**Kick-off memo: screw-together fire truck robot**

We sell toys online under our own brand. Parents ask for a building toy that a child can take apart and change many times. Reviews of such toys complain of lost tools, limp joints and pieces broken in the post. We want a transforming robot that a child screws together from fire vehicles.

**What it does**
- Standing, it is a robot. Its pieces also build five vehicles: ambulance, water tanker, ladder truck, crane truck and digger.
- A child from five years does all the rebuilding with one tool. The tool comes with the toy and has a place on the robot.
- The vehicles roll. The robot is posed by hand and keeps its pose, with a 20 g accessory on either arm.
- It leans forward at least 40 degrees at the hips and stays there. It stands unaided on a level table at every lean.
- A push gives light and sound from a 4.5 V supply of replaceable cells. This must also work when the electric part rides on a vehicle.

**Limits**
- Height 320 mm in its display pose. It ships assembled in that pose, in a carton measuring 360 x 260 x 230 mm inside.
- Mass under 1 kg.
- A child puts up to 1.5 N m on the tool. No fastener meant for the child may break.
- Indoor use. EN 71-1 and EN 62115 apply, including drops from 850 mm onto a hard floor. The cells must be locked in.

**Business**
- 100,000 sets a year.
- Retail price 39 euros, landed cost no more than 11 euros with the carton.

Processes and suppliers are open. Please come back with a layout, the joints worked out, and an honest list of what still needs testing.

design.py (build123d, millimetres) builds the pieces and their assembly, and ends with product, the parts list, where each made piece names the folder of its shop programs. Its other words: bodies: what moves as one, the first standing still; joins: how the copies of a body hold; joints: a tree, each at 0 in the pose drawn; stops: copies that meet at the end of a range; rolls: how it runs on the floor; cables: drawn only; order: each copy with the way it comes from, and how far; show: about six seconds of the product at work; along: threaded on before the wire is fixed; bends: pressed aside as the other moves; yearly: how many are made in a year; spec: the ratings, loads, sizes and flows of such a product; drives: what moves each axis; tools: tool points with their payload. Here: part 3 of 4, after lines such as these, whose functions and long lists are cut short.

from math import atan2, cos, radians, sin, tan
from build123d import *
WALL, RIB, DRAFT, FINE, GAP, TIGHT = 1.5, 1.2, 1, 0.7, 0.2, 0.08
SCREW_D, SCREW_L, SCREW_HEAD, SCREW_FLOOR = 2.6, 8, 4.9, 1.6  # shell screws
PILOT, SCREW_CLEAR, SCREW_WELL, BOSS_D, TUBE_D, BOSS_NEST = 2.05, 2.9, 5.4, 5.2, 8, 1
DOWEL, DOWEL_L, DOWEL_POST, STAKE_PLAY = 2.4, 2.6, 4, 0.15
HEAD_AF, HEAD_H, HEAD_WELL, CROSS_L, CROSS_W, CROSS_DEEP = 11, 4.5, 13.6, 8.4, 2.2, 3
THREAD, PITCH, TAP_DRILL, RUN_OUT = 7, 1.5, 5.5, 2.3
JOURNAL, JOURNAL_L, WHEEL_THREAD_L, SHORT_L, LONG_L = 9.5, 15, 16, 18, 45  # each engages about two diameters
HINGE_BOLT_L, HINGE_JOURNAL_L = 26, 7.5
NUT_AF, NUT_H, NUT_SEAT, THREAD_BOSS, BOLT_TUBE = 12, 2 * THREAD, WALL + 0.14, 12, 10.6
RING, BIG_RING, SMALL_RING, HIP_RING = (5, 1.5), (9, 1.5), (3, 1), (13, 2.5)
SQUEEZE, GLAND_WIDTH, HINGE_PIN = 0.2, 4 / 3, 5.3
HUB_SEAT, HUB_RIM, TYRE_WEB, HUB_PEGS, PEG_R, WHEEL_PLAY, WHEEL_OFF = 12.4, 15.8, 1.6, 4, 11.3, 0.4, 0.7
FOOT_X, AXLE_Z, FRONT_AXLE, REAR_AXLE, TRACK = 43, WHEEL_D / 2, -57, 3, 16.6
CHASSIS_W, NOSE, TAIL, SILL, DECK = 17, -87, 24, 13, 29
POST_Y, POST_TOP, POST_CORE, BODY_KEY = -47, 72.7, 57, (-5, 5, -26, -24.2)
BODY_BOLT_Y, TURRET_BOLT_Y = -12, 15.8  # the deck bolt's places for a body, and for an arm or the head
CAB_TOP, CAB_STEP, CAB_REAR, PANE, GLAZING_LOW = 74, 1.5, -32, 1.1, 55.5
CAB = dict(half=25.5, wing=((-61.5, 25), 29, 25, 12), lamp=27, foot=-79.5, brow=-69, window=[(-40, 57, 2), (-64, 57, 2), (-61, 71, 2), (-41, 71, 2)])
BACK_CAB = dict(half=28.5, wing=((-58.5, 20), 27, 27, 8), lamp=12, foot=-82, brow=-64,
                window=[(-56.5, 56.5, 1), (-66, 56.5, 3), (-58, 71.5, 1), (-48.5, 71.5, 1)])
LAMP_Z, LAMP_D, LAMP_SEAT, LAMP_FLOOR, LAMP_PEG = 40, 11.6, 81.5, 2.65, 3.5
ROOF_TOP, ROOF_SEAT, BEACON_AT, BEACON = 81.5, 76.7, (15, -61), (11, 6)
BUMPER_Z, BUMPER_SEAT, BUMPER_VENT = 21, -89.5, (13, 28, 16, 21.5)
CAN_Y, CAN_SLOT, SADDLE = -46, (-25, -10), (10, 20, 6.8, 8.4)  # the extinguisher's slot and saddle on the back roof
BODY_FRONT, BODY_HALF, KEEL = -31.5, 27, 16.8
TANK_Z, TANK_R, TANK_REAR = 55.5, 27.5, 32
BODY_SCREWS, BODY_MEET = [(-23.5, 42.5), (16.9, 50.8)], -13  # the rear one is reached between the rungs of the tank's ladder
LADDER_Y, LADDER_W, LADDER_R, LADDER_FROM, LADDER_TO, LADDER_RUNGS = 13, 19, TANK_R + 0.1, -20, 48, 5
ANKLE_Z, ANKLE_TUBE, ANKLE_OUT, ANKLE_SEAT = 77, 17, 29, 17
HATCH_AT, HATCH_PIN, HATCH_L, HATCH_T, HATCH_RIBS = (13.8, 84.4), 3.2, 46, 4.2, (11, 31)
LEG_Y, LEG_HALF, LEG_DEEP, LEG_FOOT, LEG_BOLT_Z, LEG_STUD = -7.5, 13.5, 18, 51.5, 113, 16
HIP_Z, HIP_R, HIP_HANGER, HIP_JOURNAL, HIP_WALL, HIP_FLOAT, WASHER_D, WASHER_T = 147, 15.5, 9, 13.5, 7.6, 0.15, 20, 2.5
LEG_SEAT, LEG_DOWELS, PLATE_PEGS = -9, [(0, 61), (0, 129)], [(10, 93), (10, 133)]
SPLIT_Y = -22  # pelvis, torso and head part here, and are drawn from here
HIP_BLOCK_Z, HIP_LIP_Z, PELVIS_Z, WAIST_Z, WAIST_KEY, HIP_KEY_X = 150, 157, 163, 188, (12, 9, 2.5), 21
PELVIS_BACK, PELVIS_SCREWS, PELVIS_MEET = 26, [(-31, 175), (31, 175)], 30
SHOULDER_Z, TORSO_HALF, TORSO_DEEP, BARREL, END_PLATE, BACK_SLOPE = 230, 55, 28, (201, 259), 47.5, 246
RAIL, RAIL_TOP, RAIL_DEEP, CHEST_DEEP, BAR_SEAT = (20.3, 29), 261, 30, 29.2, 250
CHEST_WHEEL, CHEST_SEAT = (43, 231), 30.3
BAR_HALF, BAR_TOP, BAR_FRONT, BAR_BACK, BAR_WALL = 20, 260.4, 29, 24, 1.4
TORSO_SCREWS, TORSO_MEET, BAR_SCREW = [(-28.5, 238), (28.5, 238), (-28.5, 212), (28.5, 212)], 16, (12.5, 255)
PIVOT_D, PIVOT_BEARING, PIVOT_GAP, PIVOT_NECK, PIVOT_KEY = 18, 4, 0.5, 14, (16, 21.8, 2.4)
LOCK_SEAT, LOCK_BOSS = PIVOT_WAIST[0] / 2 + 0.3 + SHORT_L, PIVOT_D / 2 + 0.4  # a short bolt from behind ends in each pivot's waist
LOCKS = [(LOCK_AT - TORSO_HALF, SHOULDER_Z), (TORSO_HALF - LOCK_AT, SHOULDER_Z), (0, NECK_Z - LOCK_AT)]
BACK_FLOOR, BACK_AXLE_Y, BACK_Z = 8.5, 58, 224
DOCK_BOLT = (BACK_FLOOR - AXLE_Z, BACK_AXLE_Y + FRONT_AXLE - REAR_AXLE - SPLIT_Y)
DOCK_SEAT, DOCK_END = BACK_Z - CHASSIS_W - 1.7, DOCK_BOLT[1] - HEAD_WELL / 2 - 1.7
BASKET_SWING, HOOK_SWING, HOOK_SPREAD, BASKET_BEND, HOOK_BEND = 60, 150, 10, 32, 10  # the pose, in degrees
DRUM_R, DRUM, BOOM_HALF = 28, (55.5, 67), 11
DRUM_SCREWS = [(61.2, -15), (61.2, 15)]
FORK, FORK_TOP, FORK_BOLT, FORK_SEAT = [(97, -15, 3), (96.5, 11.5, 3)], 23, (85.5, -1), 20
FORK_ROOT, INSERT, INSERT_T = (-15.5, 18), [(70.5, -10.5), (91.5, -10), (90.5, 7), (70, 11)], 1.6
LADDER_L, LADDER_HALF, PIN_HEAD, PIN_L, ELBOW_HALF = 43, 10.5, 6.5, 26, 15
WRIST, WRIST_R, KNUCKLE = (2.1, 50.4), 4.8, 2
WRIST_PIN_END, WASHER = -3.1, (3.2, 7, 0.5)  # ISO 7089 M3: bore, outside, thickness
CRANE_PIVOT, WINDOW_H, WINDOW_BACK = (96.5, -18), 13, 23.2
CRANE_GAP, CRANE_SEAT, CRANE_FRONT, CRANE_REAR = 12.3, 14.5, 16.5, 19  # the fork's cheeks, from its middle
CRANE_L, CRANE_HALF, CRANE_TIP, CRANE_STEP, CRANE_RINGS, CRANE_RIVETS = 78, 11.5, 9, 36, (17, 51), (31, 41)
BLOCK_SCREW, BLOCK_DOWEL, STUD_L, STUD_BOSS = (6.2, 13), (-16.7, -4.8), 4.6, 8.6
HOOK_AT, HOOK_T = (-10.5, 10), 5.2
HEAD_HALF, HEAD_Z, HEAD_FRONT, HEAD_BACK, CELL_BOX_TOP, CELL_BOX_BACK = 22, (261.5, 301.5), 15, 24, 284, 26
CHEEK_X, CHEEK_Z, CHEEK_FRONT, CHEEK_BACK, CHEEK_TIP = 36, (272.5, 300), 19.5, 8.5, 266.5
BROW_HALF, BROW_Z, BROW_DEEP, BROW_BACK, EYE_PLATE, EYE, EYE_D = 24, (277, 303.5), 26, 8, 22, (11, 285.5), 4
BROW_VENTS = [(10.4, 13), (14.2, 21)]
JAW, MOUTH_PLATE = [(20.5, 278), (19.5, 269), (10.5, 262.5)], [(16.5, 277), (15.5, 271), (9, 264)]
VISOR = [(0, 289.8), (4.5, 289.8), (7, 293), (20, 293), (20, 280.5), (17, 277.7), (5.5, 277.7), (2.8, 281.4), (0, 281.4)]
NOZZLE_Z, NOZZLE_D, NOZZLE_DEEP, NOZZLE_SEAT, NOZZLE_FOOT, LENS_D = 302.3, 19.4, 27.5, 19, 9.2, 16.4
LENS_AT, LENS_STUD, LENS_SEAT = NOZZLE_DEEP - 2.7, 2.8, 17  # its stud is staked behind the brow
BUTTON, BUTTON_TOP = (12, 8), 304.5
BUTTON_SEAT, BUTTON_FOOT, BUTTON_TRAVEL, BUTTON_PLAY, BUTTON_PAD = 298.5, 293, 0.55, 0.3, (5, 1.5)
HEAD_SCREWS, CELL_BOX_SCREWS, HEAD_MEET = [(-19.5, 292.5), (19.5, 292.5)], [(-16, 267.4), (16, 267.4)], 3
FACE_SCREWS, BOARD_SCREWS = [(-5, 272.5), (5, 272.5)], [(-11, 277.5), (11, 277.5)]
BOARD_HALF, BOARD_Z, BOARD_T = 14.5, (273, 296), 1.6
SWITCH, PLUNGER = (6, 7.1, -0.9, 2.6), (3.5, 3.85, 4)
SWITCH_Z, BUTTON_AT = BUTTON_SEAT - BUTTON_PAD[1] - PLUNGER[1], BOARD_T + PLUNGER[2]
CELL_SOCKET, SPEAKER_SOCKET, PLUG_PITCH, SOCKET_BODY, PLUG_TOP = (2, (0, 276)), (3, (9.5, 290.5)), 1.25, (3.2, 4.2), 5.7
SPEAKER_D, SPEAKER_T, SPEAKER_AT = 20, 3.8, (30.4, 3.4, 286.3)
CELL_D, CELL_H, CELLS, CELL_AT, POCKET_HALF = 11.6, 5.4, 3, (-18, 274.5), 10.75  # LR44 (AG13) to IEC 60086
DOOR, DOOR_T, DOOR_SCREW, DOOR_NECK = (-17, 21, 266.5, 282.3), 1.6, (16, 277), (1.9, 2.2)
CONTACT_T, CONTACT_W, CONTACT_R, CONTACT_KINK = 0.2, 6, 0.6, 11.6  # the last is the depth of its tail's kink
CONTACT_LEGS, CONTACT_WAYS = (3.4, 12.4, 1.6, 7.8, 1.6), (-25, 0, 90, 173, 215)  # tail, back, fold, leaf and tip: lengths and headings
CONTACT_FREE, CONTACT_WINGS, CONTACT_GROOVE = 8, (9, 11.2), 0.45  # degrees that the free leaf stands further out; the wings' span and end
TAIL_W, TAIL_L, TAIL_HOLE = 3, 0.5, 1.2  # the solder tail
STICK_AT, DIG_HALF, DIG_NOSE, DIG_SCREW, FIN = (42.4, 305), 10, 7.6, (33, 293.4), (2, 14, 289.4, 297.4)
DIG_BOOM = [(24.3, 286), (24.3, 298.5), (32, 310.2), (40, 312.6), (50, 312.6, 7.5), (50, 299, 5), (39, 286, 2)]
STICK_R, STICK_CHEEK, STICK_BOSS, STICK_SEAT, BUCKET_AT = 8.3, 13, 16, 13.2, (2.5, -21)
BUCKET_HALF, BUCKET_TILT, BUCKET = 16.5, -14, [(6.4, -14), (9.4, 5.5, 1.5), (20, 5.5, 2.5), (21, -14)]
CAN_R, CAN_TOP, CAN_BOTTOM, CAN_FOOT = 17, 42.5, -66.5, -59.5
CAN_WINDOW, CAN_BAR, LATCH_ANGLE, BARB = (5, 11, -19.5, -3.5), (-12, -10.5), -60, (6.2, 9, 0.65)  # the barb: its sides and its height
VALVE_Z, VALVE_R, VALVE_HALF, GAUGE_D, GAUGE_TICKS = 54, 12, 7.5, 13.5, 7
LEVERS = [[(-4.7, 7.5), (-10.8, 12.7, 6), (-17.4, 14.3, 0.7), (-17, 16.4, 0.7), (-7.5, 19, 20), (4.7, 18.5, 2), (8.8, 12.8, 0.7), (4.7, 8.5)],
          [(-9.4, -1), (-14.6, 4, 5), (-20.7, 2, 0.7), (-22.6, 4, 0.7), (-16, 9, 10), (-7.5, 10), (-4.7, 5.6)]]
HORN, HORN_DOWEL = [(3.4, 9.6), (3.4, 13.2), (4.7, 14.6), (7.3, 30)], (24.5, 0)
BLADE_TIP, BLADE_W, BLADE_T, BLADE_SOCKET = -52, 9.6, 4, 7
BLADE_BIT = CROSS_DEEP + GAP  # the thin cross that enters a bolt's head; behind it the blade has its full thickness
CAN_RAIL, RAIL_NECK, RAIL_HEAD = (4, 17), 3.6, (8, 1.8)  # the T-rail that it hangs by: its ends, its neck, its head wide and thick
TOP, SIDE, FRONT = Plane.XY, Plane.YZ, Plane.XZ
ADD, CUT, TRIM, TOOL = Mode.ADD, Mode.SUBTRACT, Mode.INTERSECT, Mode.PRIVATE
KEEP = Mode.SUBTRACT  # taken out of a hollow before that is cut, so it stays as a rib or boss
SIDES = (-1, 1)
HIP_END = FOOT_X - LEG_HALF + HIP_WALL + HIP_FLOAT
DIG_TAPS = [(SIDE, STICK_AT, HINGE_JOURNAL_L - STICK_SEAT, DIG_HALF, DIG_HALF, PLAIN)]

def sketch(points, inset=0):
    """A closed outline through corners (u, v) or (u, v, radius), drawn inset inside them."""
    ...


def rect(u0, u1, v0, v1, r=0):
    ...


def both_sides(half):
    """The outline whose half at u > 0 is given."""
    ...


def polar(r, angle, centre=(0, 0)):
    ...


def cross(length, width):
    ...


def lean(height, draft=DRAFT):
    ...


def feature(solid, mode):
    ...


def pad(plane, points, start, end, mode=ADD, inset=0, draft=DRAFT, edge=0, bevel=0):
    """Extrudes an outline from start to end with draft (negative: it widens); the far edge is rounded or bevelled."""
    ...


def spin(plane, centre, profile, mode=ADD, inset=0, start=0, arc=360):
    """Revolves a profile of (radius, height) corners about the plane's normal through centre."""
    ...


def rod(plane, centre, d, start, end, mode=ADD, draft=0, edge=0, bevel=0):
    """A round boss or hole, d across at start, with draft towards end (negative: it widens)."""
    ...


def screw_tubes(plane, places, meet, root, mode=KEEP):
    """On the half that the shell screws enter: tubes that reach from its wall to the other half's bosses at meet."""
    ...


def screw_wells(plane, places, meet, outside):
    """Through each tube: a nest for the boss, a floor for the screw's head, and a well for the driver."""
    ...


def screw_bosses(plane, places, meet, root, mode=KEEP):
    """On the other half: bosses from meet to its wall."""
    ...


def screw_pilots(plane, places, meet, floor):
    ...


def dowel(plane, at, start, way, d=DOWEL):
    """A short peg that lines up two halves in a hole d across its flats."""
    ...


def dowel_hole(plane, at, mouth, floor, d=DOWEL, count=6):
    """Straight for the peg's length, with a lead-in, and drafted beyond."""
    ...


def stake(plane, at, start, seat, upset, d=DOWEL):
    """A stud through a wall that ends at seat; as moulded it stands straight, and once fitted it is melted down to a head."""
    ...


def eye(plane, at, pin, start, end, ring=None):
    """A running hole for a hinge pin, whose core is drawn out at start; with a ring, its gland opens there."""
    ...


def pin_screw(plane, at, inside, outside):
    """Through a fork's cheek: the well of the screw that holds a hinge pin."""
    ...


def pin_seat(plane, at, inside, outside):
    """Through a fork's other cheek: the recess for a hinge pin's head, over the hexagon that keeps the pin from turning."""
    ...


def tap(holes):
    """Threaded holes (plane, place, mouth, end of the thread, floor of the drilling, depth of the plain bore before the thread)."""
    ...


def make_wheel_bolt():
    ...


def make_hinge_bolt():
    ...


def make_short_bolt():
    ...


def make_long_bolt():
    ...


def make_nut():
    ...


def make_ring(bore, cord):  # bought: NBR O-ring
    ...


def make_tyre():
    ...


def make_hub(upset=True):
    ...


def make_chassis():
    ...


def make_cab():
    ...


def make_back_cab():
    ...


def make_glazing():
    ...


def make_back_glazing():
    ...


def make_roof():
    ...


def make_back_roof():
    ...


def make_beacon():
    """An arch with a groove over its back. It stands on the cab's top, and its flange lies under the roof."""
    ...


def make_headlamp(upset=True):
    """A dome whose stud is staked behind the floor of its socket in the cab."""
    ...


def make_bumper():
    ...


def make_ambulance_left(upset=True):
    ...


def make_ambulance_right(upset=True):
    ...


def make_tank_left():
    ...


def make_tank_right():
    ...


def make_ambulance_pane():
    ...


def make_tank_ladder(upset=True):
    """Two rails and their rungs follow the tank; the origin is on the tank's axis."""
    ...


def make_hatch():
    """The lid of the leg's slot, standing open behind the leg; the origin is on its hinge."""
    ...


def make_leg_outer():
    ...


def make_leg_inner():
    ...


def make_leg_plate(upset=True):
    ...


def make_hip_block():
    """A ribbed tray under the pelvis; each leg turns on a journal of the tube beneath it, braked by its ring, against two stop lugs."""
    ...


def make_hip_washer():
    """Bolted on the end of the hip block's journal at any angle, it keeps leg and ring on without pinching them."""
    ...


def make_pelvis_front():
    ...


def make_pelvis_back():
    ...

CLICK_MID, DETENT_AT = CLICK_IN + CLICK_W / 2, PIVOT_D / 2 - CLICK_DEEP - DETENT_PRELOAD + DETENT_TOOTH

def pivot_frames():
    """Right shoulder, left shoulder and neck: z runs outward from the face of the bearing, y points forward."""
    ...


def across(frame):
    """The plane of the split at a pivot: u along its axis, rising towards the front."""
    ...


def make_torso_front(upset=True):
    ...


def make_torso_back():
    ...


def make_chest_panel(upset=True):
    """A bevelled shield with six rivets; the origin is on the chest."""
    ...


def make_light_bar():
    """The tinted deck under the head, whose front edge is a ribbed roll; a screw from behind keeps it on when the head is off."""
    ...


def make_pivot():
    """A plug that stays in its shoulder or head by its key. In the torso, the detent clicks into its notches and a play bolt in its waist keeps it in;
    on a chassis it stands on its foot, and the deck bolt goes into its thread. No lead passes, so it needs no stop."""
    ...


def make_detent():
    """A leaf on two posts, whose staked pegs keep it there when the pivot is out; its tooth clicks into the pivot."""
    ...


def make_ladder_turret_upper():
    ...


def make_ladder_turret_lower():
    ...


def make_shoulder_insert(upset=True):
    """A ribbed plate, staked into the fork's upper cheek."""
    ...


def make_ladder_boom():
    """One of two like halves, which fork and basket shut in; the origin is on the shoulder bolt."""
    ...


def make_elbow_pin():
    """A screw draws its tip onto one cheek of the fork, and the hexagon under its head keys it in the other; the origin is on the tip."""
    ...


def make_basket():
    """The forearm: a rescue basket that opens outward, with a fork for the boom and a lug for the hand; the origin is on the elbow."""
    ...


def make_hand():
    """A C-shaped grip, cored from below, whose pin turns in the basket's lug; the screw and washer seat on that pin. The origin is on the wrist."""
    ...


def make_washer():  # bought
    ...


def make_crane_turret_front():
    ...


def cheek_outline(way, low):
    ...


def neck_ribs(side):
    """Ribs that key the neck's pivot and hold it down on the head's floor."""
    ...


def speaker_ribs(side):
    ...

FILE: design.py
def button_guides():
    """Two ribs hang from the crown; the button's notch leaves of each a guide for its leg, and a ledge that stops it."""
    for way in SIDES:
        pad(FRONT, rect(way * (BUTTON[0] / 2 - WALL), way * (BUTTON[0] / 2 + GAP + RIB), BUTTON_FOOT - BUTTON_TRAVEL - WALL - 0.1, HEAD_Z[1]),
            BOARD_T + 0.4, 30, KEEP, draft=-FINE)


def button_notch(low, start):
    half, front = BUTTON[0] / 2 + GAP + 0.05, BUTTON_AT + BUTTON[1] / 2 + GAP
    pad(FRONT, rect(-half, half, low - lean(front, FINE), BUTTON_TOP), start, front, CUT, draft=FINE)


def sound_holes(reach):
    _, deep, z = SPEAKER_AT
    return [rod(SIDE, at, 2, CHEEK_X - 2.4, reach, TOOL) for at in [(-deep - 3, z), *(polar(3.8, 60 * k, (-deep - 3, z)) for k in range(6))]]


def make_head_front():
    core = rect(-HEAD_HALF, HEAD_HALF, *HEAD_Z, 2)
    with BuildPart() as shell:
        for way in SIDES:
            pad(FRONT, cheek_outline(way, CHEEK_TIP - 4), 0, CHEEK_FRONT, edge=2.6)
        pad(SIDE, [(1, CHEEK_Z[0] + 0.3), (-CHEEK_FRONT - 1, CHEEK_TIP - 0.3), (-CHEEK_FRONT - 1, 250), (1, 250)], -40, 40, CUT, draft=0)  # the cheeks' lower edge slopes
        pad(FRONT, rect(-BROW_HALF - GAP, BROW_HALF + GAP, 250, 310), HEAD_FRONT, 30, CUT, draft=-DRAFT)  # bay for the face
        pad(FRONT, core, 0, HEAD_FRONT)
        with BuildPart(mode=CUT):
            pad(FRONT, core, 0, HEAD_FRONT - WALL, inset=WALL)
            for way in SIDES:
                pad(FRONT, cheek_outline(way, CHEEK_Z[0] + 0.3), 0, HEAD_FRONT - WALL, inset=WALL)
                pad(FRONT, rect(way * (BROW_HALF + GAP), way * CHEEK_X, CHEEK_Z[0] + 0.3, CHEEK_Z[1], 4), HEAD_FRONT - WALL, CHEEK_FRONT - 2.4,
                    inset=WALL + 0.3)
                pad(FRONT, rect(way * (HEAD_HALF - 0.6), way * (CHEEK_X - WALL), 255, CHEEK_Z[0] + 0.6), 0, HEAD_FRONT + 1, draft=FINE)
            neck_ribs(1)
            speaker_ribs(1)
            button_guides()
            screw_bosses(FRONT, HEAD_SCREWS + CELL_BOX_SCREWS, HEAD_MEET, 30)
            screw_bosses(FRONT, BOARD_SCREWS, BOARD_T, 30)
        screw_pilots(FRONT, HEAD_SCREWS + CELL_BOX_SCREWS, HEAD_MEET, HEAD_FRONT - WALL)
        screw_pilots(FRONT, BOARD_SCREWS, BOARD_T, HEAD_FRONT - WALL)
        for at in FACE_SCREWS:
            rod(FRONT, at, SCREW_CLEAR, HEAD_FRONT - WALL, HEAD_FRONT, CUT)
        for at in both_sides([EYE]):  # light reaches the eyes
            rod(FRONT, at, 6, HEAD_FRONT - WALL, HEAD_FRONT, CUT)
        rod(TOP, (0, 0), PIVOT_NECK + 0.1, HEAD_Z[0] - 1, HEAD_Z[0] + WALL + 0.5, CUT)
        button_notch(BUTTON_FOOT - BUTTON_TRAVEL, 0)
        add(sound_holes(CHEEK_X), mode=CUT)
    return shell.part


def make_head_back():
    low, thick = CELL_BOX_TOP + GAP, FIN[0]
    core = rect(-HEAD_HALF - 2, HEAD_HALF + 2, low, HEAD_Z[1] - 1.6, 2)
    crown = rect(-HEAD_HALF, HEAD_HALF, low + 0.1, HEAD_Z[1], 2)
    cheek = lambda way: [(way * (HEAD_HALF + GAP), CHEEK_Z[0]), (way * CHEEK_X, CHEEK_Z[0], 1), (way * CHEEK_X, CHEEK_Z[1], 4),
                         (way * (HEAD_HALF + GAP), CHEEK_Z[1])]
    with BuildPart() as shell:
        for way in SIDES:
            pad(FRONT, cheek(way), 0, -CHEEK_BACK, bevel=1.6)
        pad(FRONT, core, 0, -HEAD_BACK + 0.5, bevel=1.5)
        pad(FRONT, crown, 0, -HEAD_BACK, bevel=1.2)
        pad(FRONT, rect(-thick, thick, *FIN[2:]), -HEAD_BACK, -HEAD_BACK - FIN[1], draft=FINE)  # fin for the boom
        with BuildPart(mode=CUT):
            pad(FRONT, crown, 0, WALL - HEAD_BACK, inset=WALL)
            for way in SIDES:
                pad(FRONT, cheek(way), 0, WALL - CHEEK_BACK, inset=WALL)
                pad(FRONT, rect(way * 18, way * 27, low + WALL + 0.1, CHEEK_Z[1] - WALL), 0, WALL - CHEEK_BACK)
            speaker_ribs(-1)
            screw_tubes(FRONT, HEAD_SCREWS, HEAD_MEET, -HEAD_BACK)
        screw_wells(FRONT, HEAD_SCREWS, HEAD_MEET, -HEAD_BACK)
        pad(FRONT, rect(-BUTTON[0] / 2, BUTTON[0] / 2, HEAD_Z[1] - WALL, HEAD_Z[1]), 0, BUTTON_AT - BUTTON[1] / 2 - GAP)  # shuts the button in
        pad(FRONT, rect(-BOARD_HALF, BOARD_HALF, low - 1, low + WALL + 1), 0, -1.6, CUT)  # clears the LEDs' solder joints
        rod(SIDE, DIG_SCREW, BOSS_D + 0.3, -thick, thick, CUT)
    return shell.part


def contact_slot(way):
    return rect(way * (POCKET_HALF - 1.35), way * POCKET_HALF, CELL_AT[1] - TAIL_W / 2 - 0.1, CELL_AT[1] + TAIL_W / 2 + 0.1)


def make_cell_box():
    """The black lower back of the head, with the pocket for three button cells."""
    outline, (deep, z), r = rect(-HEAD_HALF, HEAD_HALF, HEAD_Z[0], CELL_BOX_TOP, 2), CELL_AT, CELL_D / 2 + GAP
    ledge, lip, leaf, wing = DOOR_T - CELL_BOX_BACK, POCKET_HALF - CONTACT_GROOVE, CONTACT_W / 2 + 0.3, CONTACT_WINGS[0] / 2 + 0.1
    corner = [(lip - 1.3, r), (lip - 1.3, leaf), (lip, leaf), (lip, wing), (POCKET_HALF, wing)]  # a groove for each wing of a contact
    pocket = both_sides([*((x, z + up) for x, up in corner), *((x, z - up) for x, up in corner[::-1])])
    with BuildPart() as box:
        pad(FRONT, outline, 0, -CELL_BOX_BACK, edge=1)
        with BuildPart(mode=CUT):
            pad(FRONT, outline, 0, WALL - CELL_BOX_BACK, inset=WALL)
            pad(FRONT, rect(-HEAD_HALF, HEAD_HALF, HEAD_Z[0], CELL_BOX_TOP), ledge + 1.4, -30, KEEP, draft=0)
            pad(FRONT, rect(-POCKET_HALF - 1.5, POCKET_HALF + 1.5, z - r - 1.4, CELL_BOX_TOP), deep + r + 1.6, -30, KEEP, draft=-FINE)
            neck_ribs(-1)
            for x, low in CELL_BOX_SCREWS:
                pad(FRONT, rect(x * 0.745, x * 1.6, low - 10, low + 4.1, 3.8), 0, -30, KEEP, draft=-FINE)
            screw_bosses(FRONT, [DOOR_SCREW], ledge + 8.5, -30)
        pad(FRONT, rect(DOOR[0] - GAP, HEAD_HALF + 1, DOOR[2] - GAP, DOOR[3] + GAP), ledge, -30, CUT, draft=-DRAFT)
        pad(FRONT, pocket, deep + r, ledge, CUT, draft=-FINE)
        pad(FRONT, rect(DOOR[0] - 2.8, DOOR[0] + 4.2, z - 2.2, z + 4.2), ledge + 2, ledge, CUT, draft=0)  # slot for the door's tab
        for way in SIDES:
            pad(FRONT, contact_slot(way), deep + r, deep + r + 1.6, CUT, draft=0)
        screw_wells(FRONT, CELL_BOX_SCREWS, HEAD_MEET, -30)
        screw_pilots(FRONT, [DOOR_SCREW], ledge, ledge + 7.2)
        rod(TOP, (0, 0), PIVOT_NECK + 0.1, HEAD_Z[0] - 1, HEAD_Z[0] + WALL + 0.5, CUT)
    return box.part


def make_cell_door():
    """Its tab slides under the box's wall."""
    x, z, ledge = DOOR[0], CELL_AT[1], DOOR_T - CELL_BOX_BACK
    with BuildPart() as door:
        pad(FRONT, rect(*DOOR, 1), ledge, -CELL_BOX_BACK)
        pad(FRONT, rect(x, x + 1.5, z - 2, z + 4), ledge, ledge + 0.3, draft=0)
        pad(FRONT, rect(x - 2.2, x + 1.5, z - 2, z + 4), ledge + 0.3, ledge + 1.7, bevel=0.3)
        pad(FRONT, rect(-CELL_H - 0.6, CELL_H + 0.6, z - 1, z + 1), ledge, CELL_AT[0] - CELL_D / 2 - 0.1, draft=5)  # rib that keeps the cells down
        rod(FRONT, DOOR_SCREW, DOOR_NECK[0] + 0.3, ledge, -CELL_BOX_BACK, CUT)
    return door.part


def contact_path():
    """Corners of the contact's middle line, from its tail to its tip; the origin is on the tail's kink."""
    points = [polar(-CONTACT_LEGS[0], CONTACT_WAYS[0])]
    for length, heading in zip(CONTACT_LEGS, CONTACT_WAYS):
        points.append(polar(length, heading, points[-1]))
    return points


def make_contact():
    """A leaf folded back over its own back, so that the cells' push lays it flat on the pocket's end. Its wings stand in grooves,
    and its kinked solder tail snaps through a slot of the cell box."""
    ways, faces = [CONTACT_WAYS[0], *CONTACT_WAYS, CONTACT_WAYS[-1]], {-1: [], 1: []}
    for corner, come, go in zip(contact_path(), ways, ways[1:]):
        for side in SIDES:
            radius = 0 if come == go else CONTACT_R + CONTACT_T * (side * (go - come) < 0)
            faces[side].append((*polar(side * CONTACT_T / 2 / cos(radians(go - come) / 2), 90 + (come + go) / 2, corner), radius))
    with BuildPart() as contact:
        pad(FRONT, faces[-1] + faces[1][::-1], -CONTACT_W / 2, CONTACT_W / 2, draft=0)
        pad(TOP, rect(TAIL_L, CONTACT_WINGS[1], -CONTACT_WINGS[0] / 2, CONTACT_WINGS[0] / 2), -CONTACT_T / 2, CONTACT_T / 2, draft=0)
        for side in SIDES:
            pad(TOP, rect(-10, TAIL_L, side * TAIL_W / 2, side * CONTACT_W), -3, 3, CUT, draft=0)
        rod(TOP.rotated((0, -CONTACT_WAYS[0], 0)), (1.4 - CONTACT_LEGS[0], 0), TAIL_HOLE, -1, 1, CUT)
    return contact.part


def brow_vents(reach):
    return [pad(TOP, rect(way * start, way * end, 1.5 - BROW_DEEP, 4 - BROW_DEEP, 0.5), BROW_Z[1] - 0.7, reach, TOOL, draft=0)
            for way in SIDES for start, end in BROW_VENTS]


def funnel(seat, room, mode):
    """The nozzle's cone, with room all round."""
    r, rim = NOZZLE_D / 2 + room, NOZZLE_DEEP - NOZZLE_SEAT
    spin(FRONT, (0, NOZZLE_Z), [(0, seat), (NOZZLE_FOOT / 2 + room, seat), (r - 0.1, seat + rim - 2.5), (r, seat + rim), (0, seat + rim)], mode)


def make_nozzle():
    """The water cannon's funnel, which the lens holds in the brow; its seat is at y = 0, and its axis at the head's height."""
    r, rim = LENS_D / 2, NOZZLE_DEEP - NOZZLE_SEAT
    with BuildPart() as nozzle:
        funnel(0, 0, ADD)
        spin(FRONT, (0, NOZZLE_Z), [(0, 1.4), (3.4, 1.4), (r - 0.9, rim - 2.7), (r, rim - 2.7), (r, rim - 0.3), (r + 0.3, rim), (0, rim)], CUT)
        rod(FRONT, (0, NOZZLE_Z), LENS_STUD + STAKE_PLAY, 1.4, 0, CUT)
    return nozzle.part


def make_face_plate():
    brow, mouth = rect(-BROW_HALF, BROW_HALF, *BROW_Z, 0.8), 24.3
    with BuildPart() as face:
        pad(FRONT, brow, HEAD_FRONT, BROW_DEEP, bevel=0.4)
        pad(FRONT, both_sides([(20.3, BROW_Z[0] - 2), (20.3, 297.5, 2)]), EYE_PLATE, BROW_DEEP, CUT, draft=-6)
        pad(FRONT, both_sides(JAW), HEAD_FRONT, EYE_PLATE, bevel=0.5)
        pad(FRONT, both_sides(MOUTH_PLATE), EYE_PLATE, mouth, bevel=1)
        loft([FRONT.offset(EYE_PLATE) * sketch(both_sides([(3, 274.6), (2.2, 281)])),
              FRONT.offset(mouth + 1.3) * sketch(both_sides([(2, 275.2), (1.3, 279.6)]))], ruled=True)  # nose
        pad(FRONT, both_sides([(4.2, 290.2), (7.5, 294.5), (7.5, 297)]), EYE_PLATE, mouth + 0.5, draft=5)
        rod(FRONT, (0, NOZZLE_Z), NOZZLE_FOOT, HEAD_FRONT, NOZZLE_SEAT, draft=DRAFT)
        pad(FRONT, rect(-20.5, 20.5, HEAD_Z[1] + 0.1, BROW_Z[1] - 0.05), HEAD_FRONT, BROW_BACK, draft=FINE)  # lies back over the crown
        button_notch(HEAD_Z[1], BROW_BACK)
        with BuildPart(mode=CUT):
            pad(FRONT, brow, HEAD_FRONT, EYE_PLATE - WALL, inset=WALL + 0.4)
            pad(FRONT, both_sides([(20.5, 284), *JAW[1:]]), HEAD_FRONT, EYE_PLATE - WALL, inset=WALL)
            pad(FRONT, rect(-21.9, 21.9, 299.3, 301.45), EYE_PLATE - WALL, BROW_DEEP - WALL)
            funnel(NOZZLE_SEAT, 1.8, KEEP)
            rod(FRONT, (0, NOZZLE_Z), NOZZLE_FOOT - 0.4, HEAD_FRONT, 30, KEEP, draft=-DRAFT)
            rod(FRONT, (0, NOZZLE_Z), NOZZLE_FOOT + 3.2, HEAD_FRONT + 2.5, 30, KEEP, draft=-DRAFT)
            screw_bosses(FRONT, FACE_SCREWS, HEAD_FRONT, 30)
        funnel(NOZZLE_SEAT, GAP, CUT)
        rod(FRONT, (0, NOZZLE_Z), LENS_STUD + STAKE_PLAY, NOZZLE_SEAT, LENS_SEAT, CUT)
        rod(FRONT, (0, NOZZLE_Z), 2 * LENS_STUD + 0.4, LENS_SEAT, BROW_BACK, CUT, draft=-DRAFT)  # way for the staking tool
        for at in both_sides([EYE]):
            rod(FRONT, at, EYE_D + STAKE_PLAY, EYE_PLATE, EYE_PLATE - WALL, CUT)
        smile = [(0, 270.2, 30), (8, 271.8), (8.6, 270.4), (9.6, 270.6), (9.4, 273.6), (7.6, 273), (0, 271.6, 30)]
        pad(FRONT, both_sides(smile), mouth - 0.6, mouth + 1, CUT, draft=-5)
        screw_pilots(FRONT, FACE_SCREWS, HEAD_FRONT, EYE_PLATE + 0.2)
        add(brow_vents(BROW_Z[1]), mode=CUT)
    return face.part


def make_visor(upset=True):
    """Its two staked studs hold it in the face, and carry the light of the eyes."""
    with BuildPart() as visor:
        pad(FRONT, both_sides(VISOR), 0, 2.5, bevel=0.8)
        for at in both_sides([EYE]):
            stake(FRONT, at, 0, -WALL, upset, EYE_D)
    return visor.part


def make_lens(upset=True):
    """A dished lens with a jet in its middle; its stud passes the nozzle and the brow."""
    r = LENS_D / 2 - GAP
    with BuildPart() as lens:
        spin(TOP, (0, 0), [(0, -4.4), (3, -4.4), (r - 1.3, -0.2), (r - 1.3, GAP), (r, GAP), (r, 2.7), (r - 0.4, 3.1), (r - 1.2, 3.1), (r - 1.6, 1.6),
                           (3.4, -2), (3, 0.2), (1.8, 0.2), (1.6, -2.6), (0, -2.6)])
        stake(TOP, (0, 0), -4.4, LENS_SEAT - LENS_AT, upset, LENS_STUD)
    return lens.part


def make_button():
    """It stands squarely on the switch by a rubber pad. Two legs guide it and land on ledges, so that the head takes a hard push and the switch
    only what squeezes the pad; two tabs keep it in, with play enough that it never holds the switch down. The origin is on its axis."""
    half, deep, tab = BUTTON[0] / 2, BUTTON[1] / 2, HEAD_Z[1] - WALL - lean(HEAD_FRONT - 4) - BUTTON_PLAY
    with BuildPart() as button:
        pad(TOP, rect(-half, half, -deep, deep, 1.5), BUTTON_SEAT, BUTTON_TOP, edge=1)
        pad(TOP, rect(1.9 - half, half - 1.9, -deep - RIB, deep + RIB, 0.5), BUTTON_SEAT, tab)
        for way in SIDES:
            pad(TOP, rect(way * (half - WALL), way * half, GAP - deep, deep - GAP, 0.4), BUTTON_SEAT, BUTTON_FOOT, bevel=0.2)
            pad(TOP, rect(way * BUTTON_PAD[0] / 2, way * (half - WALL), WALL - deep, deep - WALL), BUTTON_SEAT, BUTTON_TOP - WALL, CUT)
        rod(TOP, (0, 0), BUTTON_PAD[0] - 2 * WALL, BUTTON_SEAT, BUTTON_TOP - WALL, CUT, draft=DRAFT)
    return button.part


def make_button_pad():  # bought: self-adhesive rubber foot
    with BuildPart() as foot:
        spin(TOP, (0, 0), [(0, 0), (BUTTON_PAD[0] / 2, 0), (BUTTON_PAD[0] / 2 - 0.4, -BUTTON_PAD[1]), (0, -BUTTON_PAD[1])])
    return foot.part


def make_board():
    """The bare board; its parts stand on z, towards the face."""
    with BuildPart() as board:
        with BuildSketch():
            RectangleRounded(2 * BOARD_HALF, BOARD_Z[1] - BOARD_Z[0], 1)
            with Locations(*[(x, z - sum(BOARD_Z) / 2) for x, z in BOARD_SCREWS]):
                Circle(SCREW_CLEAR / 2, mode=CUT)
        extrude(amount=BOARD_T)
    return board.part


def make_switch_body():  # bought
    """The origin is on the board, between its pins; its bracket is soldered into two more holes."""
    wide, high, rear, front = SWITCH
    with BuildPart() as body:
        pad(TOP, rect(-wide / 2, wide / 2, rear, front), 0, high, draft=0)
        for side in SIDES:
            pad(SIDE, [(front, 0), (front, high), (rear, high), (rear - 3.3, 2), (rear - 3.3, 0)], side * wide / 2, side * (wide / 2 + 0.7), draft=0)
        rod(FRONT, (0, PLUNGER[2]), PLUNGER[0] + 0.1, -front, 1 + BUTTON_TRAVEL - front, CUT)
    return body.part


def make_switch_plunger():  # bought
    with BuildPart() as plunger:
        rod(FRONT, (0, PLUNGER[2]), PLUNGER[0], 1 - SWITCH[3], -PLUNGER[1])
    return plunger.part

def plug_outline(ways, inset=0):
    """A plug's section, with the rib that keys it."""
    half, deep = (ways - 1) * PLUG_PITCH / 2 + 1 - inset, SOCKET_BODY[0] / 2 - 0.5 - inset
    return both_sides([(half, -deep), (half, deep), (0.4 - inset, deep), (0.4 - inset, SOCKET_BODY[0] / 2)])


def make_socket(ways):  # bought
    half, (deep, high) = (ways - 1) * PLUG_PITCH / 2 + 1.5, SOCKET_BODY
    with BuildPart() as body:
        pad(TOP, rect(-half, half, -deep / 2, deep / 2), 0, high, draft=0)
        pad(TOP, plug_outline(ways, 0.02), 1, high, CUT, draft=0)
    return body.part


def make_plug(ways):  # bought
    with BuildPart() as plug:
        pad(TOP, plug_outline(ways), PLUG_TOP, 1, draft=0, bevel=0.2)
    return plug.part


def make_speaker():  # bought
    with BuildPart() as speaker:
        spin(TOP, (0, 0), [(0, 0), (6, 0), (6, 1.4), (SPEAKER_D / 2, 1.4), (SPEAKER_D / 2, SPEAKER_T), (SPEAKER_D / 2 - 1.2, SPEAKER_T),
                           (4, SPEAKER_T - 1), (0, SPEAKER_T - 0.6)])
    return speaker.part


def make_cell():  # bought
    with BuildPart() as cell:
        Cylinder(CELL_D / 2, CELL_H - 0.3, align=(Align.CENTER, Align.CENTER, Align.MIN))
        fillet(cell.edges().filter_by(GeomType.CIRCLE), 0.3)
        Cylinder(CELL_D / 2 - 1, CELL_H, align=(Align.CENTER, Align.CENTER, Align.MIN))
    return cell.part


def make_shell_screw(neck=None):  # bought: pan head tapping screw for plastics; the door's has a plain neck (diameter, length)
    r = SCREW_D / 2
    shank = [(r, -neck[1]), (neck[0] / 2, -neck[1]), (neck[0] / 2, 0)] if neck else [(r, 0)]
    with BuildPart() as screw:
        spin(TOP, (0, 0), [(0, -SCREW_L), (0.25, -SCREW_L), (r, 2.08 - SCREW_L), *shank, (SCREW_HEAD / 2, 0), (SCREW_HEAD / 2, 1.25),
                           (1.65, 2.16), (0, 2.16)])
        pad(TOP, cross(2.8, 0.7), 2.16, 1, CUT, draft=5)
    return screw.part


# ---------------------------------------------------------------- the excavator's arm
def dig_boom(side):
    """Half of the boom that closes over the fin on the head; the screw and the stick's bolt enter from -x."""
    face, fin, (y, z), boss = side * DIG_HALF, FIN[0] + 0.1, STICK_AT, THREAD_BOSS / 2 + (0.3 if side > 0 else WALL)
    shoulder = HINGE_JOURNAL_L - STICK_SEAT
    with BuildPart() as half:
        pad(SIDE, DIG_BOOM, 0, face, bevel=1.6)
        with BuildPart(mode=CUT):
            pad(SIDE, DIG_BOOM, 0, face - side * WALL, inset=WALL, bevel=0.6)
            pad(SIDE, rect(HEAD_BACK - 1, HEAD_BACK + 6, FIN[2] - 0.1, FIN[3] + 0.1), 0, side * fin, draft=FINE)
            pad(SIDE, rect(y - boss, y + 7, z - boss, z + 7, boss - 0.5), 0, face, KEEP, draft=-FINE)
            (screw_bosses if side > 0 else screw_tubes)(SIDE, [DIG_SCREW], -fin - BOSS_NEST, face)
        if side > 0:
            screw_bosses(SIDE, [DIG_SCREW], -fin - BOSS_NEST, 0, ADD)
            screw_pilots(SIDE, [DIG_SCREW], -fin - BOSS_NEST, face - WALL)
            rod(SIDE, STICK_AT, THREAD_BOSS, 0, shoulder, draft=FINE)  # the bolt's shoulder seats here
            tap(DIG_TAPS)
        else:
            screw_wells(SIDE, [DIG_SCREW], -fin - BOSS_NEST, face)
            rod(SIDE, STICK_AT, THREAD_BOSS + 0.3, 0, shoulder - GAP, CUT, draft=FINE)
            eye(SIDE, STICK_AT, JOURNAL, shoulder - GAP, face)
    return half.part


def make_dig_boom_left():
    return dig_boom(1)


def make_dig_boom_right():
    return dig_boom(-1)


def stick_gap(reach):
    web = DIG_NOSE + 0.6
    return pad(SIDE, rect(-reach, web, -40, 20), -DIG_HALF, DIG_HALF, TOOL, draft=0)


def make_stick():
    """Two cheeks joined by a web at the back; the origin is on its bolt."""
    y, z = BUCKET_AT
    web, r, head = DIG_NOSE + 0.6, PIN_HEAD / 2 + 2.2, PIN_L - DIG_HALF + 0.1
    cheek = [(-5, 0), (0, 7), (web + 2, 7), (web + 2, -13), (web - 0.2, -13.5), (y + r, z - r, r - 0.1), (y - r, z - r, r - 0.3)]
    with BuildPart() as stick:
        for side in SIDES:
            pad(SIDE, cheek, 0, side * STICK_CHEEK, bevel=0.6)
            pad(SIDE, rect(web - 1, web + 2, 6, 10.5), 0, side * (DIG_HALF - 0.5), bevel=0.4)
            rod(SIDE, (0, 0), 2 * STICK_R + 0.4 if side < 0 else THREAD_BOSS, side * DIG_HALF, -STICK_BOSS if side < 0 else STICK_SEAT, draft=DRAFT, edge=0.5)
            rod(SIDE, BUCKET_AT, PIN_HEAD + 2.8, side * (STICK_CHEEK - 1), head if side > 0 else -ELBOW_HALF, draft=DRAFT)
        add(stick_gap(20), mode=CUT)
        rod(SIDE, (0, 0), HEAD_WELL, GAP - STICK_SEAT, -STICK_BOSS, CUT, draft=-DRAFT)
        eye(SIDE, (0, 0), JOURNAL, GAP - STICK_SEAT, -DIG_HALF, BIG_RING)
        eye(SIDE, (0, 0), THREAD, DIG_HALF, STICK_SEAT)
        pin_seat(SIDE, BUCKET_AT, DIG_HALF, head)
        pin_screw(SIDE, BUCKET_AT, -DIG_HALF, -ELBOW_HALF)
    return stick.part


def scoop(inset, mode):
    mouth = BUCKET[0][1]
    with BuildPart(mode=TOOL) as body:
        pad(SIDE, [(BUCKET[0][0] - 0.45, mouth - 3), *BUCKET[1:3], (BUCKET[3][0] + 0.15, mouth - 3)], -BUCKET_HALF, BUCKET_HALF, inset=inset, draft=0)
        pad(TOP, rect(-BUCKET_HALF, BUCKET_HALF, 0, 30), mouth - inset, 9, TRIM, inset=inset, draft=2)
    return feature(body.part, mode)


def make_bucket():
    """A scoop that opens downward, on a lug between the stick's cheeks; the origin is on its pin."""
    with BuildPart() as bucket:
        scoop(0, ADD)
        rod(SIDE, (0, 0), HINGE_PIN + 5, GAP - DIG_HALF, DIG_HALF - GAP)
        pad(SIDE, rect(3, 10, -2.6, 0.6), GAP - DIG_HALF, DIG_HALF - GAP, draft=0)
        scoop(WALL, CUT)
        for side in SIDES:
            eye(SIDE, (0, 0), HINGE_PIN, side * (DIG_HALF - GAP), 0, RING if side > 0 else None)
    return bucket.part


# ---------------------------------------------------------------- the extinguisher, which is the screwdriver
def make_driver_handle():
    inner, bore, catch = CAN_R - WALL - 0.15, CAN_R - WALL - 0.15 - RIB, CAN_BAR[0] + 0.1
    tang = rect(-BLADE_W / 2 - 0.1, BLADE_W / 2 + 0.1, -BLADE_T / 2 - 0.1, BLADE_T / 2 + 0.1)
    with BuildPart() as handle:
        rod(TOP, (0, 0), 2 * CAN_R, 0, CAN_TOP, draft=FINE, edge=5.5)
        with BuildPart():  # the rail for the back roof's slot
            under, neck, (wide, thick) = CAN_R + WALL + GAP, RAIL_NECK / 2, RAIL_HEAD
            half = [(CAN_R - 1.3, neck), (under, neck), (under, wide / 2), (under + thick, wide / 2, 0.5)]
            pad(TOP, [*half, *((x, -y, *r) for x, y, *r in half[::-1])], *CAN_RAIL, draft=FINE)
            pad(SIDE, rect(-wide, wide, CAN_RAIL[0], CAN_TOP), CAN_R - 2, CAN_R + 4, TRIM, draft=FINE)
        with BuildPart(mode=CUT):
            rod(TOP, (0, 0), 2 * (CAN_R - WALL), 0, CAN_TOP - WALL, draft=FINE, edge=3.8)
            pad(TOP, tang, CAN_TOP - BLADE_SOCKET, CAN_TOP, KEEP, inset=-1.8, draft=-FINE)
            for k in range(3):
                pad(Plane.XY.rotated((0, 0, LATCH_ANGLE + 120 * k)), rect(bore - 0.2, CAN_R, -2.6, 2.6), 0, CAN_TOP, KEEP, draft=-FINE)
        for k in range(3):  # three tongues locate the cap; the long one latches under the bar of its window
            pad(Plane.XY.rotated((0, 0, LATCH_ANGLE + 120 * k)), rect(bore - 0.2, inner - 0.05, -2.6, 2.6), 0,
                CAN_WINDOW[2] + 2 if k == 0 else -6, draft=FINE)
        with BuildPart():  # ramped both ways, so that a pull takes the cap off
            spin(TOP, (0, 0), [(inner - 0.6, catch + 0.25), (inner + BARB[2], catch - 0.45), (inner + BARB[2], catch - 1.2), (inner - 0.6, catch - 4.6)])
            pad(FRONT, rect(*BARB[:2], CAN_BOTTOM, 0), 5, 20, TRIM, draft=0)
        pad(TOP, tang, CAN_TOP, CAN_TOP - BLADE_SOCKET, CUT, draft=-FINE)
    return handle.part


def can_windows(reach):
    left, right, low, high = CAN_WINDOW
    return [pad(FRONT, rect(left, right, *span, 0.8), 9, reach, TOOL, draft=0) for span in ((low, CAN_BAR[0]), (CAN_BAR[1], high))]


def make_driver_cap():
    foot = CAN_R - lean(CAN_FOOT, FINE)
    with BuildPart() as cap:
        spin(TOP, (0, 0), [(0, 0), (CAN_R - 0.4, 0), (CAN_R, -0.4), (foot, CAN_FOOT + 0.4), (foot - 0.4, CAN_FOOT), (foot - 0.5, CAN_BOTTOM, 2.5),
                           (0, CAN_BOTTOM)])
        spin(TOP, (0, 0), [(0, 0), (CAN_R - WALL + 0.3, 0), (CAN_R - WALL, -0.6), (foot - WALL - 0.1, CAN_BOTTOM + WALL, 1), (0, CAN_BOTTOM + WALL)], CUT)
        add(can_windows(CAN_R), mode=CUT)
    return cap.part


def make_driver_blade():
    """A cross-shaped blade that fits the play bolts; the valve's halves close over its tang."""
    half, collar, tip = BLADE_W / 2, CAN_TOP - BLADE_SOCKET, CROSS_L / 2 - 0.4
    with BuildPart() as blade:
        for side in SIDES:
            pad(FRONT, both_sides([(tip - 0.3, BLADE_TIP), (tip, BLADE_TIP + BLADE_BIT), (half, BLADE_TIP + 14), (half, collar)]), 0, side * (CROSS_W / 2 - 0.3))
            pad(FRONT, both_sides([(tip, BLADE_TIP + BLADE_BIT), (half, BLADE_TIP + 14), (half, VALVE_Z + half, half - 0.1)]), 0, side * BLADE_T / 2)
            with BuildPart():
                pad(SIDE, [(0, BLADE_TIP), (side * (tip - 0.3), BLADE_TIP + 0.1), (side * tip, BLADE_TIP + BLADE_BIT), (side * half, BLADE_TIP + 14),
                           (side * half, collar - 1), (0, collar - 1)], -2, 2, draft=0)
                pad(FRONT, rect(0.3 - CROSS_W / 2, CROSS_W / 2 - 0.3, BLADE_TIP - 1, collar), 0, -side * 6, TRIM)
            pad(FRONT, rect(-7, 7, collar - 2, collar), 0, side * 4.6)
        rod(FRONT, (0, VALVE_Z), BOSS_D + GAP, -BLADE_T, BLADE_T, CUT)
    return blade.part


def valve_half(side):
    """Half of the valve with its levers and horn; the origin is on the gauge, and the screw enters from behind."""
    face, meet = side * VALVE_HALF, -BLADE_T / 2 - 0.1 - BOSS_NEST
    with BuildPart() as half:
        rod(FRONT, (0, 0), 2 * VALVE_R, 0, face, draft=DRAFT, edge=2.2)
        for lever in LEVERS:
            pad(FRONT, lever, 0, side * 2.2, bevel=0.4)
        spin(SIDE, (0, 0), [(0, HORN[0][1]), *HORN, (0, HORN[-1][1] + 0.8)], start=90 * side, arc=180)
        pad(FRONT, rect(-10, 10, -20, CAN_TOP - VALVE_Z), 0, face, CUT, draft=-FINE)
        with BuildPart(mode=CUT):
            rod(FRONT, (0, 0), 2 * (VALVE_R - WALL - 0.3), 0, face - side * (WALL + 0.4), draft=DRAFT, edge=0.5)
            spin(SIDE, (0, 0), [(0, HORN[2][1]), (HORN[2][0] - 1.6, HORN[2][1] + 0.6), (HORN[3][0] - 1.8, HORN[3][1] - 1.6), (0, HORN[3][1] - 1)],
                 start=90 * side, arc=180)
            pad(FRONT, rect(-BLADE_W / 2 - 0.1, BLADE_W / 2 + 0.1, -15, -5), 0, side * (BLADE_T / 2 + 0.1), draft=FINE)
            (screw_bosses if side > 0 else screw_tubes)(FRONT, [(0, 0)], meet, face)
            rod(FRONT, HORN_DOWEL, DOWEL_POST if side > 0 else BOSS_D - 0.6, 0, side * 9, KEEP, draft=-FINE)
        if side > 0:
            screw_bosses(FRONT, [(0, 0)], meet, 0, ADD)
            screw_pilots(FRONT, [(0, 0)], meet, face - 2.4)
            dowel(FRONT, HORN_DOWEL, 0, -1)
            with BuildPart(mode=CUT):  # the gauge: a sunk dial with its ticks, needle and hub
                rod(FRONT, (0, 0), GAUGE_D, face - 0.5, face, draft=-10)
                pad(FRONT, both_sides([(0.7, 0), (0.25, 4.8)]), face - 1, face, KEEP, draft=0)
                rod(FRONT, (0, 0), 4, face - 1, face, KEEP)
            for k in range(GAUGE_TICKS):
                dial = FRONT.rotated((0, -90 + k * 180 / (GAUGE_TICKS - 1), 0))
                pad(dial, rect(-0.3, 0.3, 5.1, 6.4), face - 0.8, face, CUT, draft=0)
        else:
            screw_wells(FRONT, [(0, 0)], meet, face)
            dowel_hole(FRONT, HORN_DOWEL, 0, -4.6)
    return half.part


def make_valve_front():
    return valve_half(1)


def make_valve_back():
    return valve_half(-1)


# ---------------------------------------------------------------- where the pieces stand
def on(plane, at, height, way=1):
    """A place on a sketch plane, with z along its normal or against it."""
    return Location(Plane(plane.from_local_coords((*at, height)), plane.x_dir, plane.z_dir * way))


def arm_frame(side, swing):
    return Location(Plane((0, SPLIT_Y, SHOULDER_Z), (side, 0, 0), (0, side * cos(radians(swing)), -side * sin(radians(swing)))))


FEET = [Pos(side * FOOT_X, 0, 0) for side in SIDES]
LEGS = [Pos(side * FOOT_X, LEG_Y, 0) * Rot(0, 0, 90 - 90 * side) for side in SIDES]
BODY = Pos(0, SPLIT_Y, 0)
BACK_TRUCK = Location(Plane((BACK_FLOOR, BACK_AXLE_Y + FRONT_AXLE, BACK_Z), (0, 0, -1), (-1, 0, 0)))
TRUCKS = [*FEET, BACK_TRUCK]
AXLES = [(foot, y) for foot in FEET for y in (FRONT_AXLE, REAR_AXLE)] + [(BACK_TRUCK, FRONT_AXLE)]
WHEELS = [truck * on(SIDE, (y, AXLE_Z), side * (TRACK + WHEEL_OFF), side) for truck, y in AXLES for side in SIDES]
WHEELS += [BODY * on(FRONT, at, CHEST_SEAT + WHEEL_OFF) for at in both_sides([CHEST_WHEEL])]
RIGHT_ARM, LEFT_ARM = arm_frame(-1, BASKET_SWING), arm_frame(1, HOOK_SWING)
PIVOTS = [*(arm * Pos(TORSO_HALF, 0, 0) * Rot(0, 90, 0) for arm in (RIGHT_ARM, LEFT_ARM)), BODY * Location(pivot_frames()[2])]
LADDER = RIGHT_ARM * Pos(*FORK_BOLT)
BASKET = LADDER * Pos(0, LADDER_L) * Rot(0, 0, BASKET_BEND)
GRIP = BASKET * Pos(*WRIST)
CRANE = LEFT_ARM * Pos(*CRANE_PIVOT) * Rot(0, 0, -HOOK_SPREAD)
FOREARM = CRANE * Pos(0, CRANE_L) * Rot(0, 0, HOOK_BEND)
HOOK = FOREARM * Pos(*HOOK_AT)
STICK = BODY * Pos(0, *STICK_AT)
SCOOP = STICK * Pos(0, *BUCKET_AT) * Rot(BUCKET_TILT, 0, 0)
PINS = [BASKET * on(TOP, (0, 0), -BOOM_HALF - 0.1), STICK * on(SIDE, BUCKET_AT, -DIG_HALF)]
HATCHES = [foot * Pos(0, *HATCH_AT) for foot in FEET]
CAN = Pos((BACK_TRUCK * Pos(CAN_SLOT[1], CAN_Y, ROOF_TOP + CAN_R + 0.1)).position) * Pos(0, 0, -CAN_RAIL[0])
VALVE = CAN * Pos(0, 0, VALVE_Z)
SWITCHED, PRESSED = BODY * on(FRONT, (0, SWITCH_Z), BOARD_T), BODY * Pos(0, -BUTTON_AT, 0)
CELLS_PLUGGED, SPEAKER_PLUGGED = (BODY * on(FRONT, at, 0, -1) for _, at in (CELL_SOCKET, SPEAKER_SOCKET))
SPEAKER_SEATED = BODY * Pos(SPEAKER_AT[0], 0, SPEAKER_AT[2]) * Rot(0, 0, -FINE) * on(SIDE, (-SPEAKER_AT[1], 0), 0)  # it leans with its seat's draft
CONTACTS = [BODY * Location(Plane((side * (POCKET_HALF - CONTACT_T / 2), CONTACT_KINK, CELL_AT[1]), (0, 1, 0), (-side, 0, 0))) for side in SIDES]
DECKS = [foot * Pos(0, BODY_BOLT_Y, DECK) for foot in FEET]
HIP_WASHERS = [leg * on(SIDE, (0, HIP_Z), HIP_END - FOOT_X) for leg in LEGS]
WRIST_WASHER = GRIP * on(TOP, (0, 0), WRIST_PIN_END, -1)
NUTS = [deck * Pos(0, 0, NUT_SEAT) for deck in DECKS] + [BODY * Pos(0, 0, WAIST_Z + NUT_SEAT) * Rot(0, 0, 90)]

# The fasteners of each module, in the order of their numbers
SCREWS = {
    "ambulance": [FEET[0] * on(SIDE, at, BODY_MEET + SCREW_FLOOR) for at in BODY_SCREWS],
    "tank": [FEET[1] * on(SIDE, at, BODY_MEET + SCREW_FLOOR) for at in BODY_SCREWS],
    "pelvis": [BODY * on(FRONT, at, PELVIS_MEET - SCREW_FLOOR, -1) for at in PELVIS_SCREWS],
    "torso": [BODY * on(FRONT, at, TORSO_MEET - SCREW_FLOOR, -1) for at in TORSO_SCREWS],
    "light bar": [BODY * on(FRONT, BAR_SCREW, GAP - BAR_BACK, -1)],
    "ladder turret": [RIGHT_ARM * on(TOP, at, SCREW_FLOOR) for at in DRUM_SCREWS],
    "wrist": [WRIST_WASHER * Pos(0, 0, WASHER[2])],
    **{f"pin {k}": [pin * on(TOP, (0, 0), -SCREW_FLOOR, -1)] for k, pin in enumerate(PINS, 1)},
    "crane turret": [LEFT_ARM * on(TOP, at, -SCREW_FLOOR, -1) for at in DRUM_SCREWS],
    "crane boom": [CRANE * on(TOP, (0, CRANE_RINGS[0]), SCREW_FLOOR)],
    "hook block": [FOREARM * on(TOP, BLOCK_SCREW, -SCREW_FLOOR, -1)],
    "face": [BODY * on(FRONT, at, HEAD_FRONT - WALL, -1) for at in FACE_SCREWS],
    "board": [BODY * on(FRONT, at, 0, -1) for at in BOARD_SCREWS],
    "head": [BODY * on(FRONT, at, HEAD_MEET - SCREW_FLOOR, -1) for at in HEAD_SCREWS + CELL_BOX_SCREWS],
    "dig boom": [BODY * on(SIDE, DIG_SCREW, -FIN[0] - 0.1 - BOSS_NEST - SCREW_FLOOR, -1)],
    "valve": [VALVE * on(FRONT, (0, 0), -BLADE_T / 2 - 0.1 - BOSS_NEST - SCREW_FLOOR, -1)],
}
SHORT_BOLTS = {
    **{f"roof {k}": [truck * on(TOP, (0, POST_Y), ROOF_SEAT)] for k, truck in enumerate(TRUCKS, 1)},
    **{f"bumper {k}": [truck * on(FRONT, (0, BUMPER_Z), -BUMPER_SEAT)] for k, truck in enumerate(TRUCKS, 1)},
    **{f"deck {k}": [deck * on(TOP, (0, 0), -WALL, -1)] for k, deck in enumerate(DECKS, 1)},
    **{f"leg {k}": [leg * on(SIDE, (0, LEG_BOLT_Z), LEG_SEAT, -1)] for k, leg in enumerate(LEGS, 1)},
    **{f"hip {k}": [washer * Pos(0, 0, WASHER_T)] for k, washer in enumerate(HIP_WASHERS, 1)},
    **{f"lock {k}": [BODY * on(FRONT, at, -LOCK_SEAT, -1)] for k, at in enumerate(LOCKS, 1)},
    "dock": [BODY * on(TOP, DOCK_BOLT, DOCK_SEAT, -1)],
}
LONG_BOLTS = {
    **{f"ankle {k}": [foot * on(SIDE, (LEG_Y, ANKLE_Z), -ANKLE_SEAT, -1)] for k, foot in enumerate(FEET, 1)},
    "waist": [BODY * on(TOP, (0, 0), PELVIS_Z - 2, -1)],
    "fork": [LADDER * Pos(0, 0, FORK_SEAT)],
    "crane": [CRANE * Pos(0, 0, CRANE_SEAT)],
}
WHEEL_BOLTS = {f"wheel {k}": [wheel * Pos(0, 0, JOURNAL_L - WHEEL_OFF)] for k, wheel in enumerate(WHEELS, 1)}
HINGE_BOLTS = {"stick": [STICK * on(SIDE, (0, 0), -STICK_SEAT, -1)]}
DOOR_SCREWS = {"door": [BODY * on(FRONT, DOOR_SCREW, -CELL_BOX_BACK, -1)]}
SUNK = GLAND_WIDTH * RING[1] / 2  # from a gland's mouth to its ring's middle
RINGS = {
    "right elbow rings": [BASKET * Pos(0, 0, side * SUNK) for side in SIDES],
    "wrist ring": [GRIP * Pos(0, 0, KNUCKLE - SUNK)],
    "left elbow rings": [FOREARM * Pos(0, 0, side * (BOOM_HALF - SUNK)) for side in SIDES],
    "hook ring": [HOOK * Pos(0, 0, BOOM_HALF - SUNK)],
    "bucket ring": [SCOOP * on(SIDE, (0, 0), DIG_HALF - GAP - SUNK)],
}
BIG_RINGS = {
    "stick ring": [STICK * on(SIDE, (0, 0), GAP + SUNK - STICK_SEAT)],
    **{name: [boom * Pos(0, 0, side * (BOOM_HALF - BIG_RING[1] * (1 - SQUEEZE) / 2)) for side in SIDES] for name, boom in (("fork rings", LADDER), ("crane rings", CRANE))},
}
HIP_RINGS = {f"hip ring {k}": [leg * on(SIDE, (0, HIP_Z), HIP_WALL - LEG_HALF - GLAND_WIDTH * HIP_RING[1] / 2)] for k, leg in enumerate(LEGS, 1)}
SMALL_RINGS = {f"hatch ring {k}": [hatch * on(SIDE, (0, 0), LEG_HALF + 0.1 + GLAND_WIDTH * SMALL_RING[1] / 2)] for k, hatch in enumerate(HATCHES, 1)}
FASTENERS = {"Shell screw": SCREWS, "Door screw": DOOR_SCREWS, "Short bolt": SHORT_BOLTS, "Long bolt": LONG_BOLTS, "Wheel bolt": WHEEL_BOLTS,
             "Hinge bolt": HINGE_BOLTS,
             "Friction ring": RINGS, "Large friction ring": BIG_RINGS, "Small friction ring": SMALL_RINGS, "Hip ring": HIP_RINGS}


def every(fasteners):
    return [place for places in fasteners.values() for place in places]


if __name__ == "__main__":
    frame, cab, glass, lid, bumper, lamp, beacon = make_chassis(), make_cab(), make_glazing(), make_roof(), make_bumper(), make_headlamp(), make_beacon()
    tyre, hub, pane, ladder, hatch = make_tyre(), make_hub(), make_ambulance_pane(), make_tank_ladder(), make_hatch()
    leg_outer, leg_inner, leg_plate, pivot, detent = make_leg_outer(), make_leg_inner(), make_leg_plate(), make_pivot(), make_detent()
    boom, elbow_pin, cell, contact = make_ladder_boom(), make_elbow_pin(), make_cell(), make_contact()
    wheel_bolt, short_bolt, long_bolt, nut, screw = make_wheel_bolt(), make_short_bolt(), make_long_bolt(), make_nut(), make_shell_screw()
    hinge_bolt, hip_washer = make_hinge_bolt(), make_hip_washer()
    o_ring, big_ring, small_ring, hip_ring = make_ring(*RING), make_ring(*BIG_RING), make_ring(*SMALL_RING), make_ring(*HIP_RING)
    assembly = Compound(children=[
        *[truck * frame for truck in TRUCKS],  # Chassis
        *[foot * cab for foot in FEET],  # Cab
        *[foot * glass for foot in FEET],  # Glazing
        *[foot * lid for foot in FEET],  # Roof
        *[foot * Pos(*at, CAB_TOP + CAB_STEP) * beacon for foot in FEET for at in both_sides([BEACON_AT])],  # Beacon
        *[truck * bumper for truck in TRUCKS],  # Bumper
        *[truck * on(FRONT, (side * sizes["lamp"], LAMP_Z), LAMP_SEAT) * lamp for truck, sizes in zip(TRUCKS, (CAB, CAB, BACK_CAB)) for side in SIDES],  # Headlamp
        *[wheel * tyre for wheel in WHEELS],  # Tyre
        *[wheel * hub for wheel in WHEELS],  # Hub
        FEET[0] * make_ambulance_left(),  # Ambulance left-1
        FEET[0] * make_ambulance_right(),  # Ambulance right-1
        *[FEET[0] * Pos(side * (BODY_HALF - WALL - PANE / 2), 0, 0) * pane for side in SIDES],  # Ambulance pane
        FEET[1] * make_tank_left(),  # Tank left-1
        FEET[1] * make_tank_right(),  # Tank right-1
        *[FEET[1] * Pos(0, LADDER_Y, TANK_Z) * Rot(0, 0, 90 - 90 * side) * ladder for side in SIDES],  # Tank ladder
        *[place * hatch for place in HATCHES],  # Hatch
        *[leg * leg_outer for leg in LEGS],  # Leg outer
        *[leg * leg_inner for leg in LEGS],  # Leg inner
        *[leg * Pos(LEG_HALF, 0, 0) * leg_plate for leg in LEGS],  # Leg plate
        BODY * make_hip_block(),  # Hip block-1
        *[place * hip_washer for place in HIP_WASHERS],  # Hip washer
        BODY * make_pelvis_front(),  # Pelvis front-1
        BODY * make_pelvis_back(),  # Pelvis back-1
        BODY * make_torso_front(),  # Torso front-1
        BODY * make_torso_back(),  # Torso back-1
        BODY * Pos(0, -CHEST_DEEP, 0) * make_chest_panel(),  # Chest panel-1
        BODY * make_light_bar(),  # Light bar-1
        *[place * pivot for place in PIVOTS],  # Pivot
        *[BODY * on(across(plane), (-CLICK_MID, 0), DETENT_AT) * detent for plane in pivot_frames()],  # Detent
        BACK_TRUCK * make_back_cab(),  # Back cab-1
        BACK_TRUCK * make_back_glazing(),  # Back glazing-1
        BACK_TRUCK * make_back_roof(),  # Back roof-1
        RIGHT_ARM * make_ladder_turret_upper(),  # Ladder turret upper-1
        RIGHT_ARM * make_ladder_turret_lower(),  # Ladder turret lower-1
        RIGHT_ARM * Pos(0, 0, FORK_TOP - INSERT_T - 0.4) * make_shoulder_insert(),  # Shoulder insert-1
        *[LADDER * Rot(0, turn, 0) * boom for turn in (0, 180)],  # Ladder boom
        BASKET * make_basket(),  # Basket-1
        GRIP * make_hand(),  # Hand-1
        WRIST_WASHER * make_washer(),  # Washer-1
        *[place * elbow_pin for place in PINS],  # Elbow pin
        LEFT_ARM * make_crane_turret_front(),  # Crane turret front-1
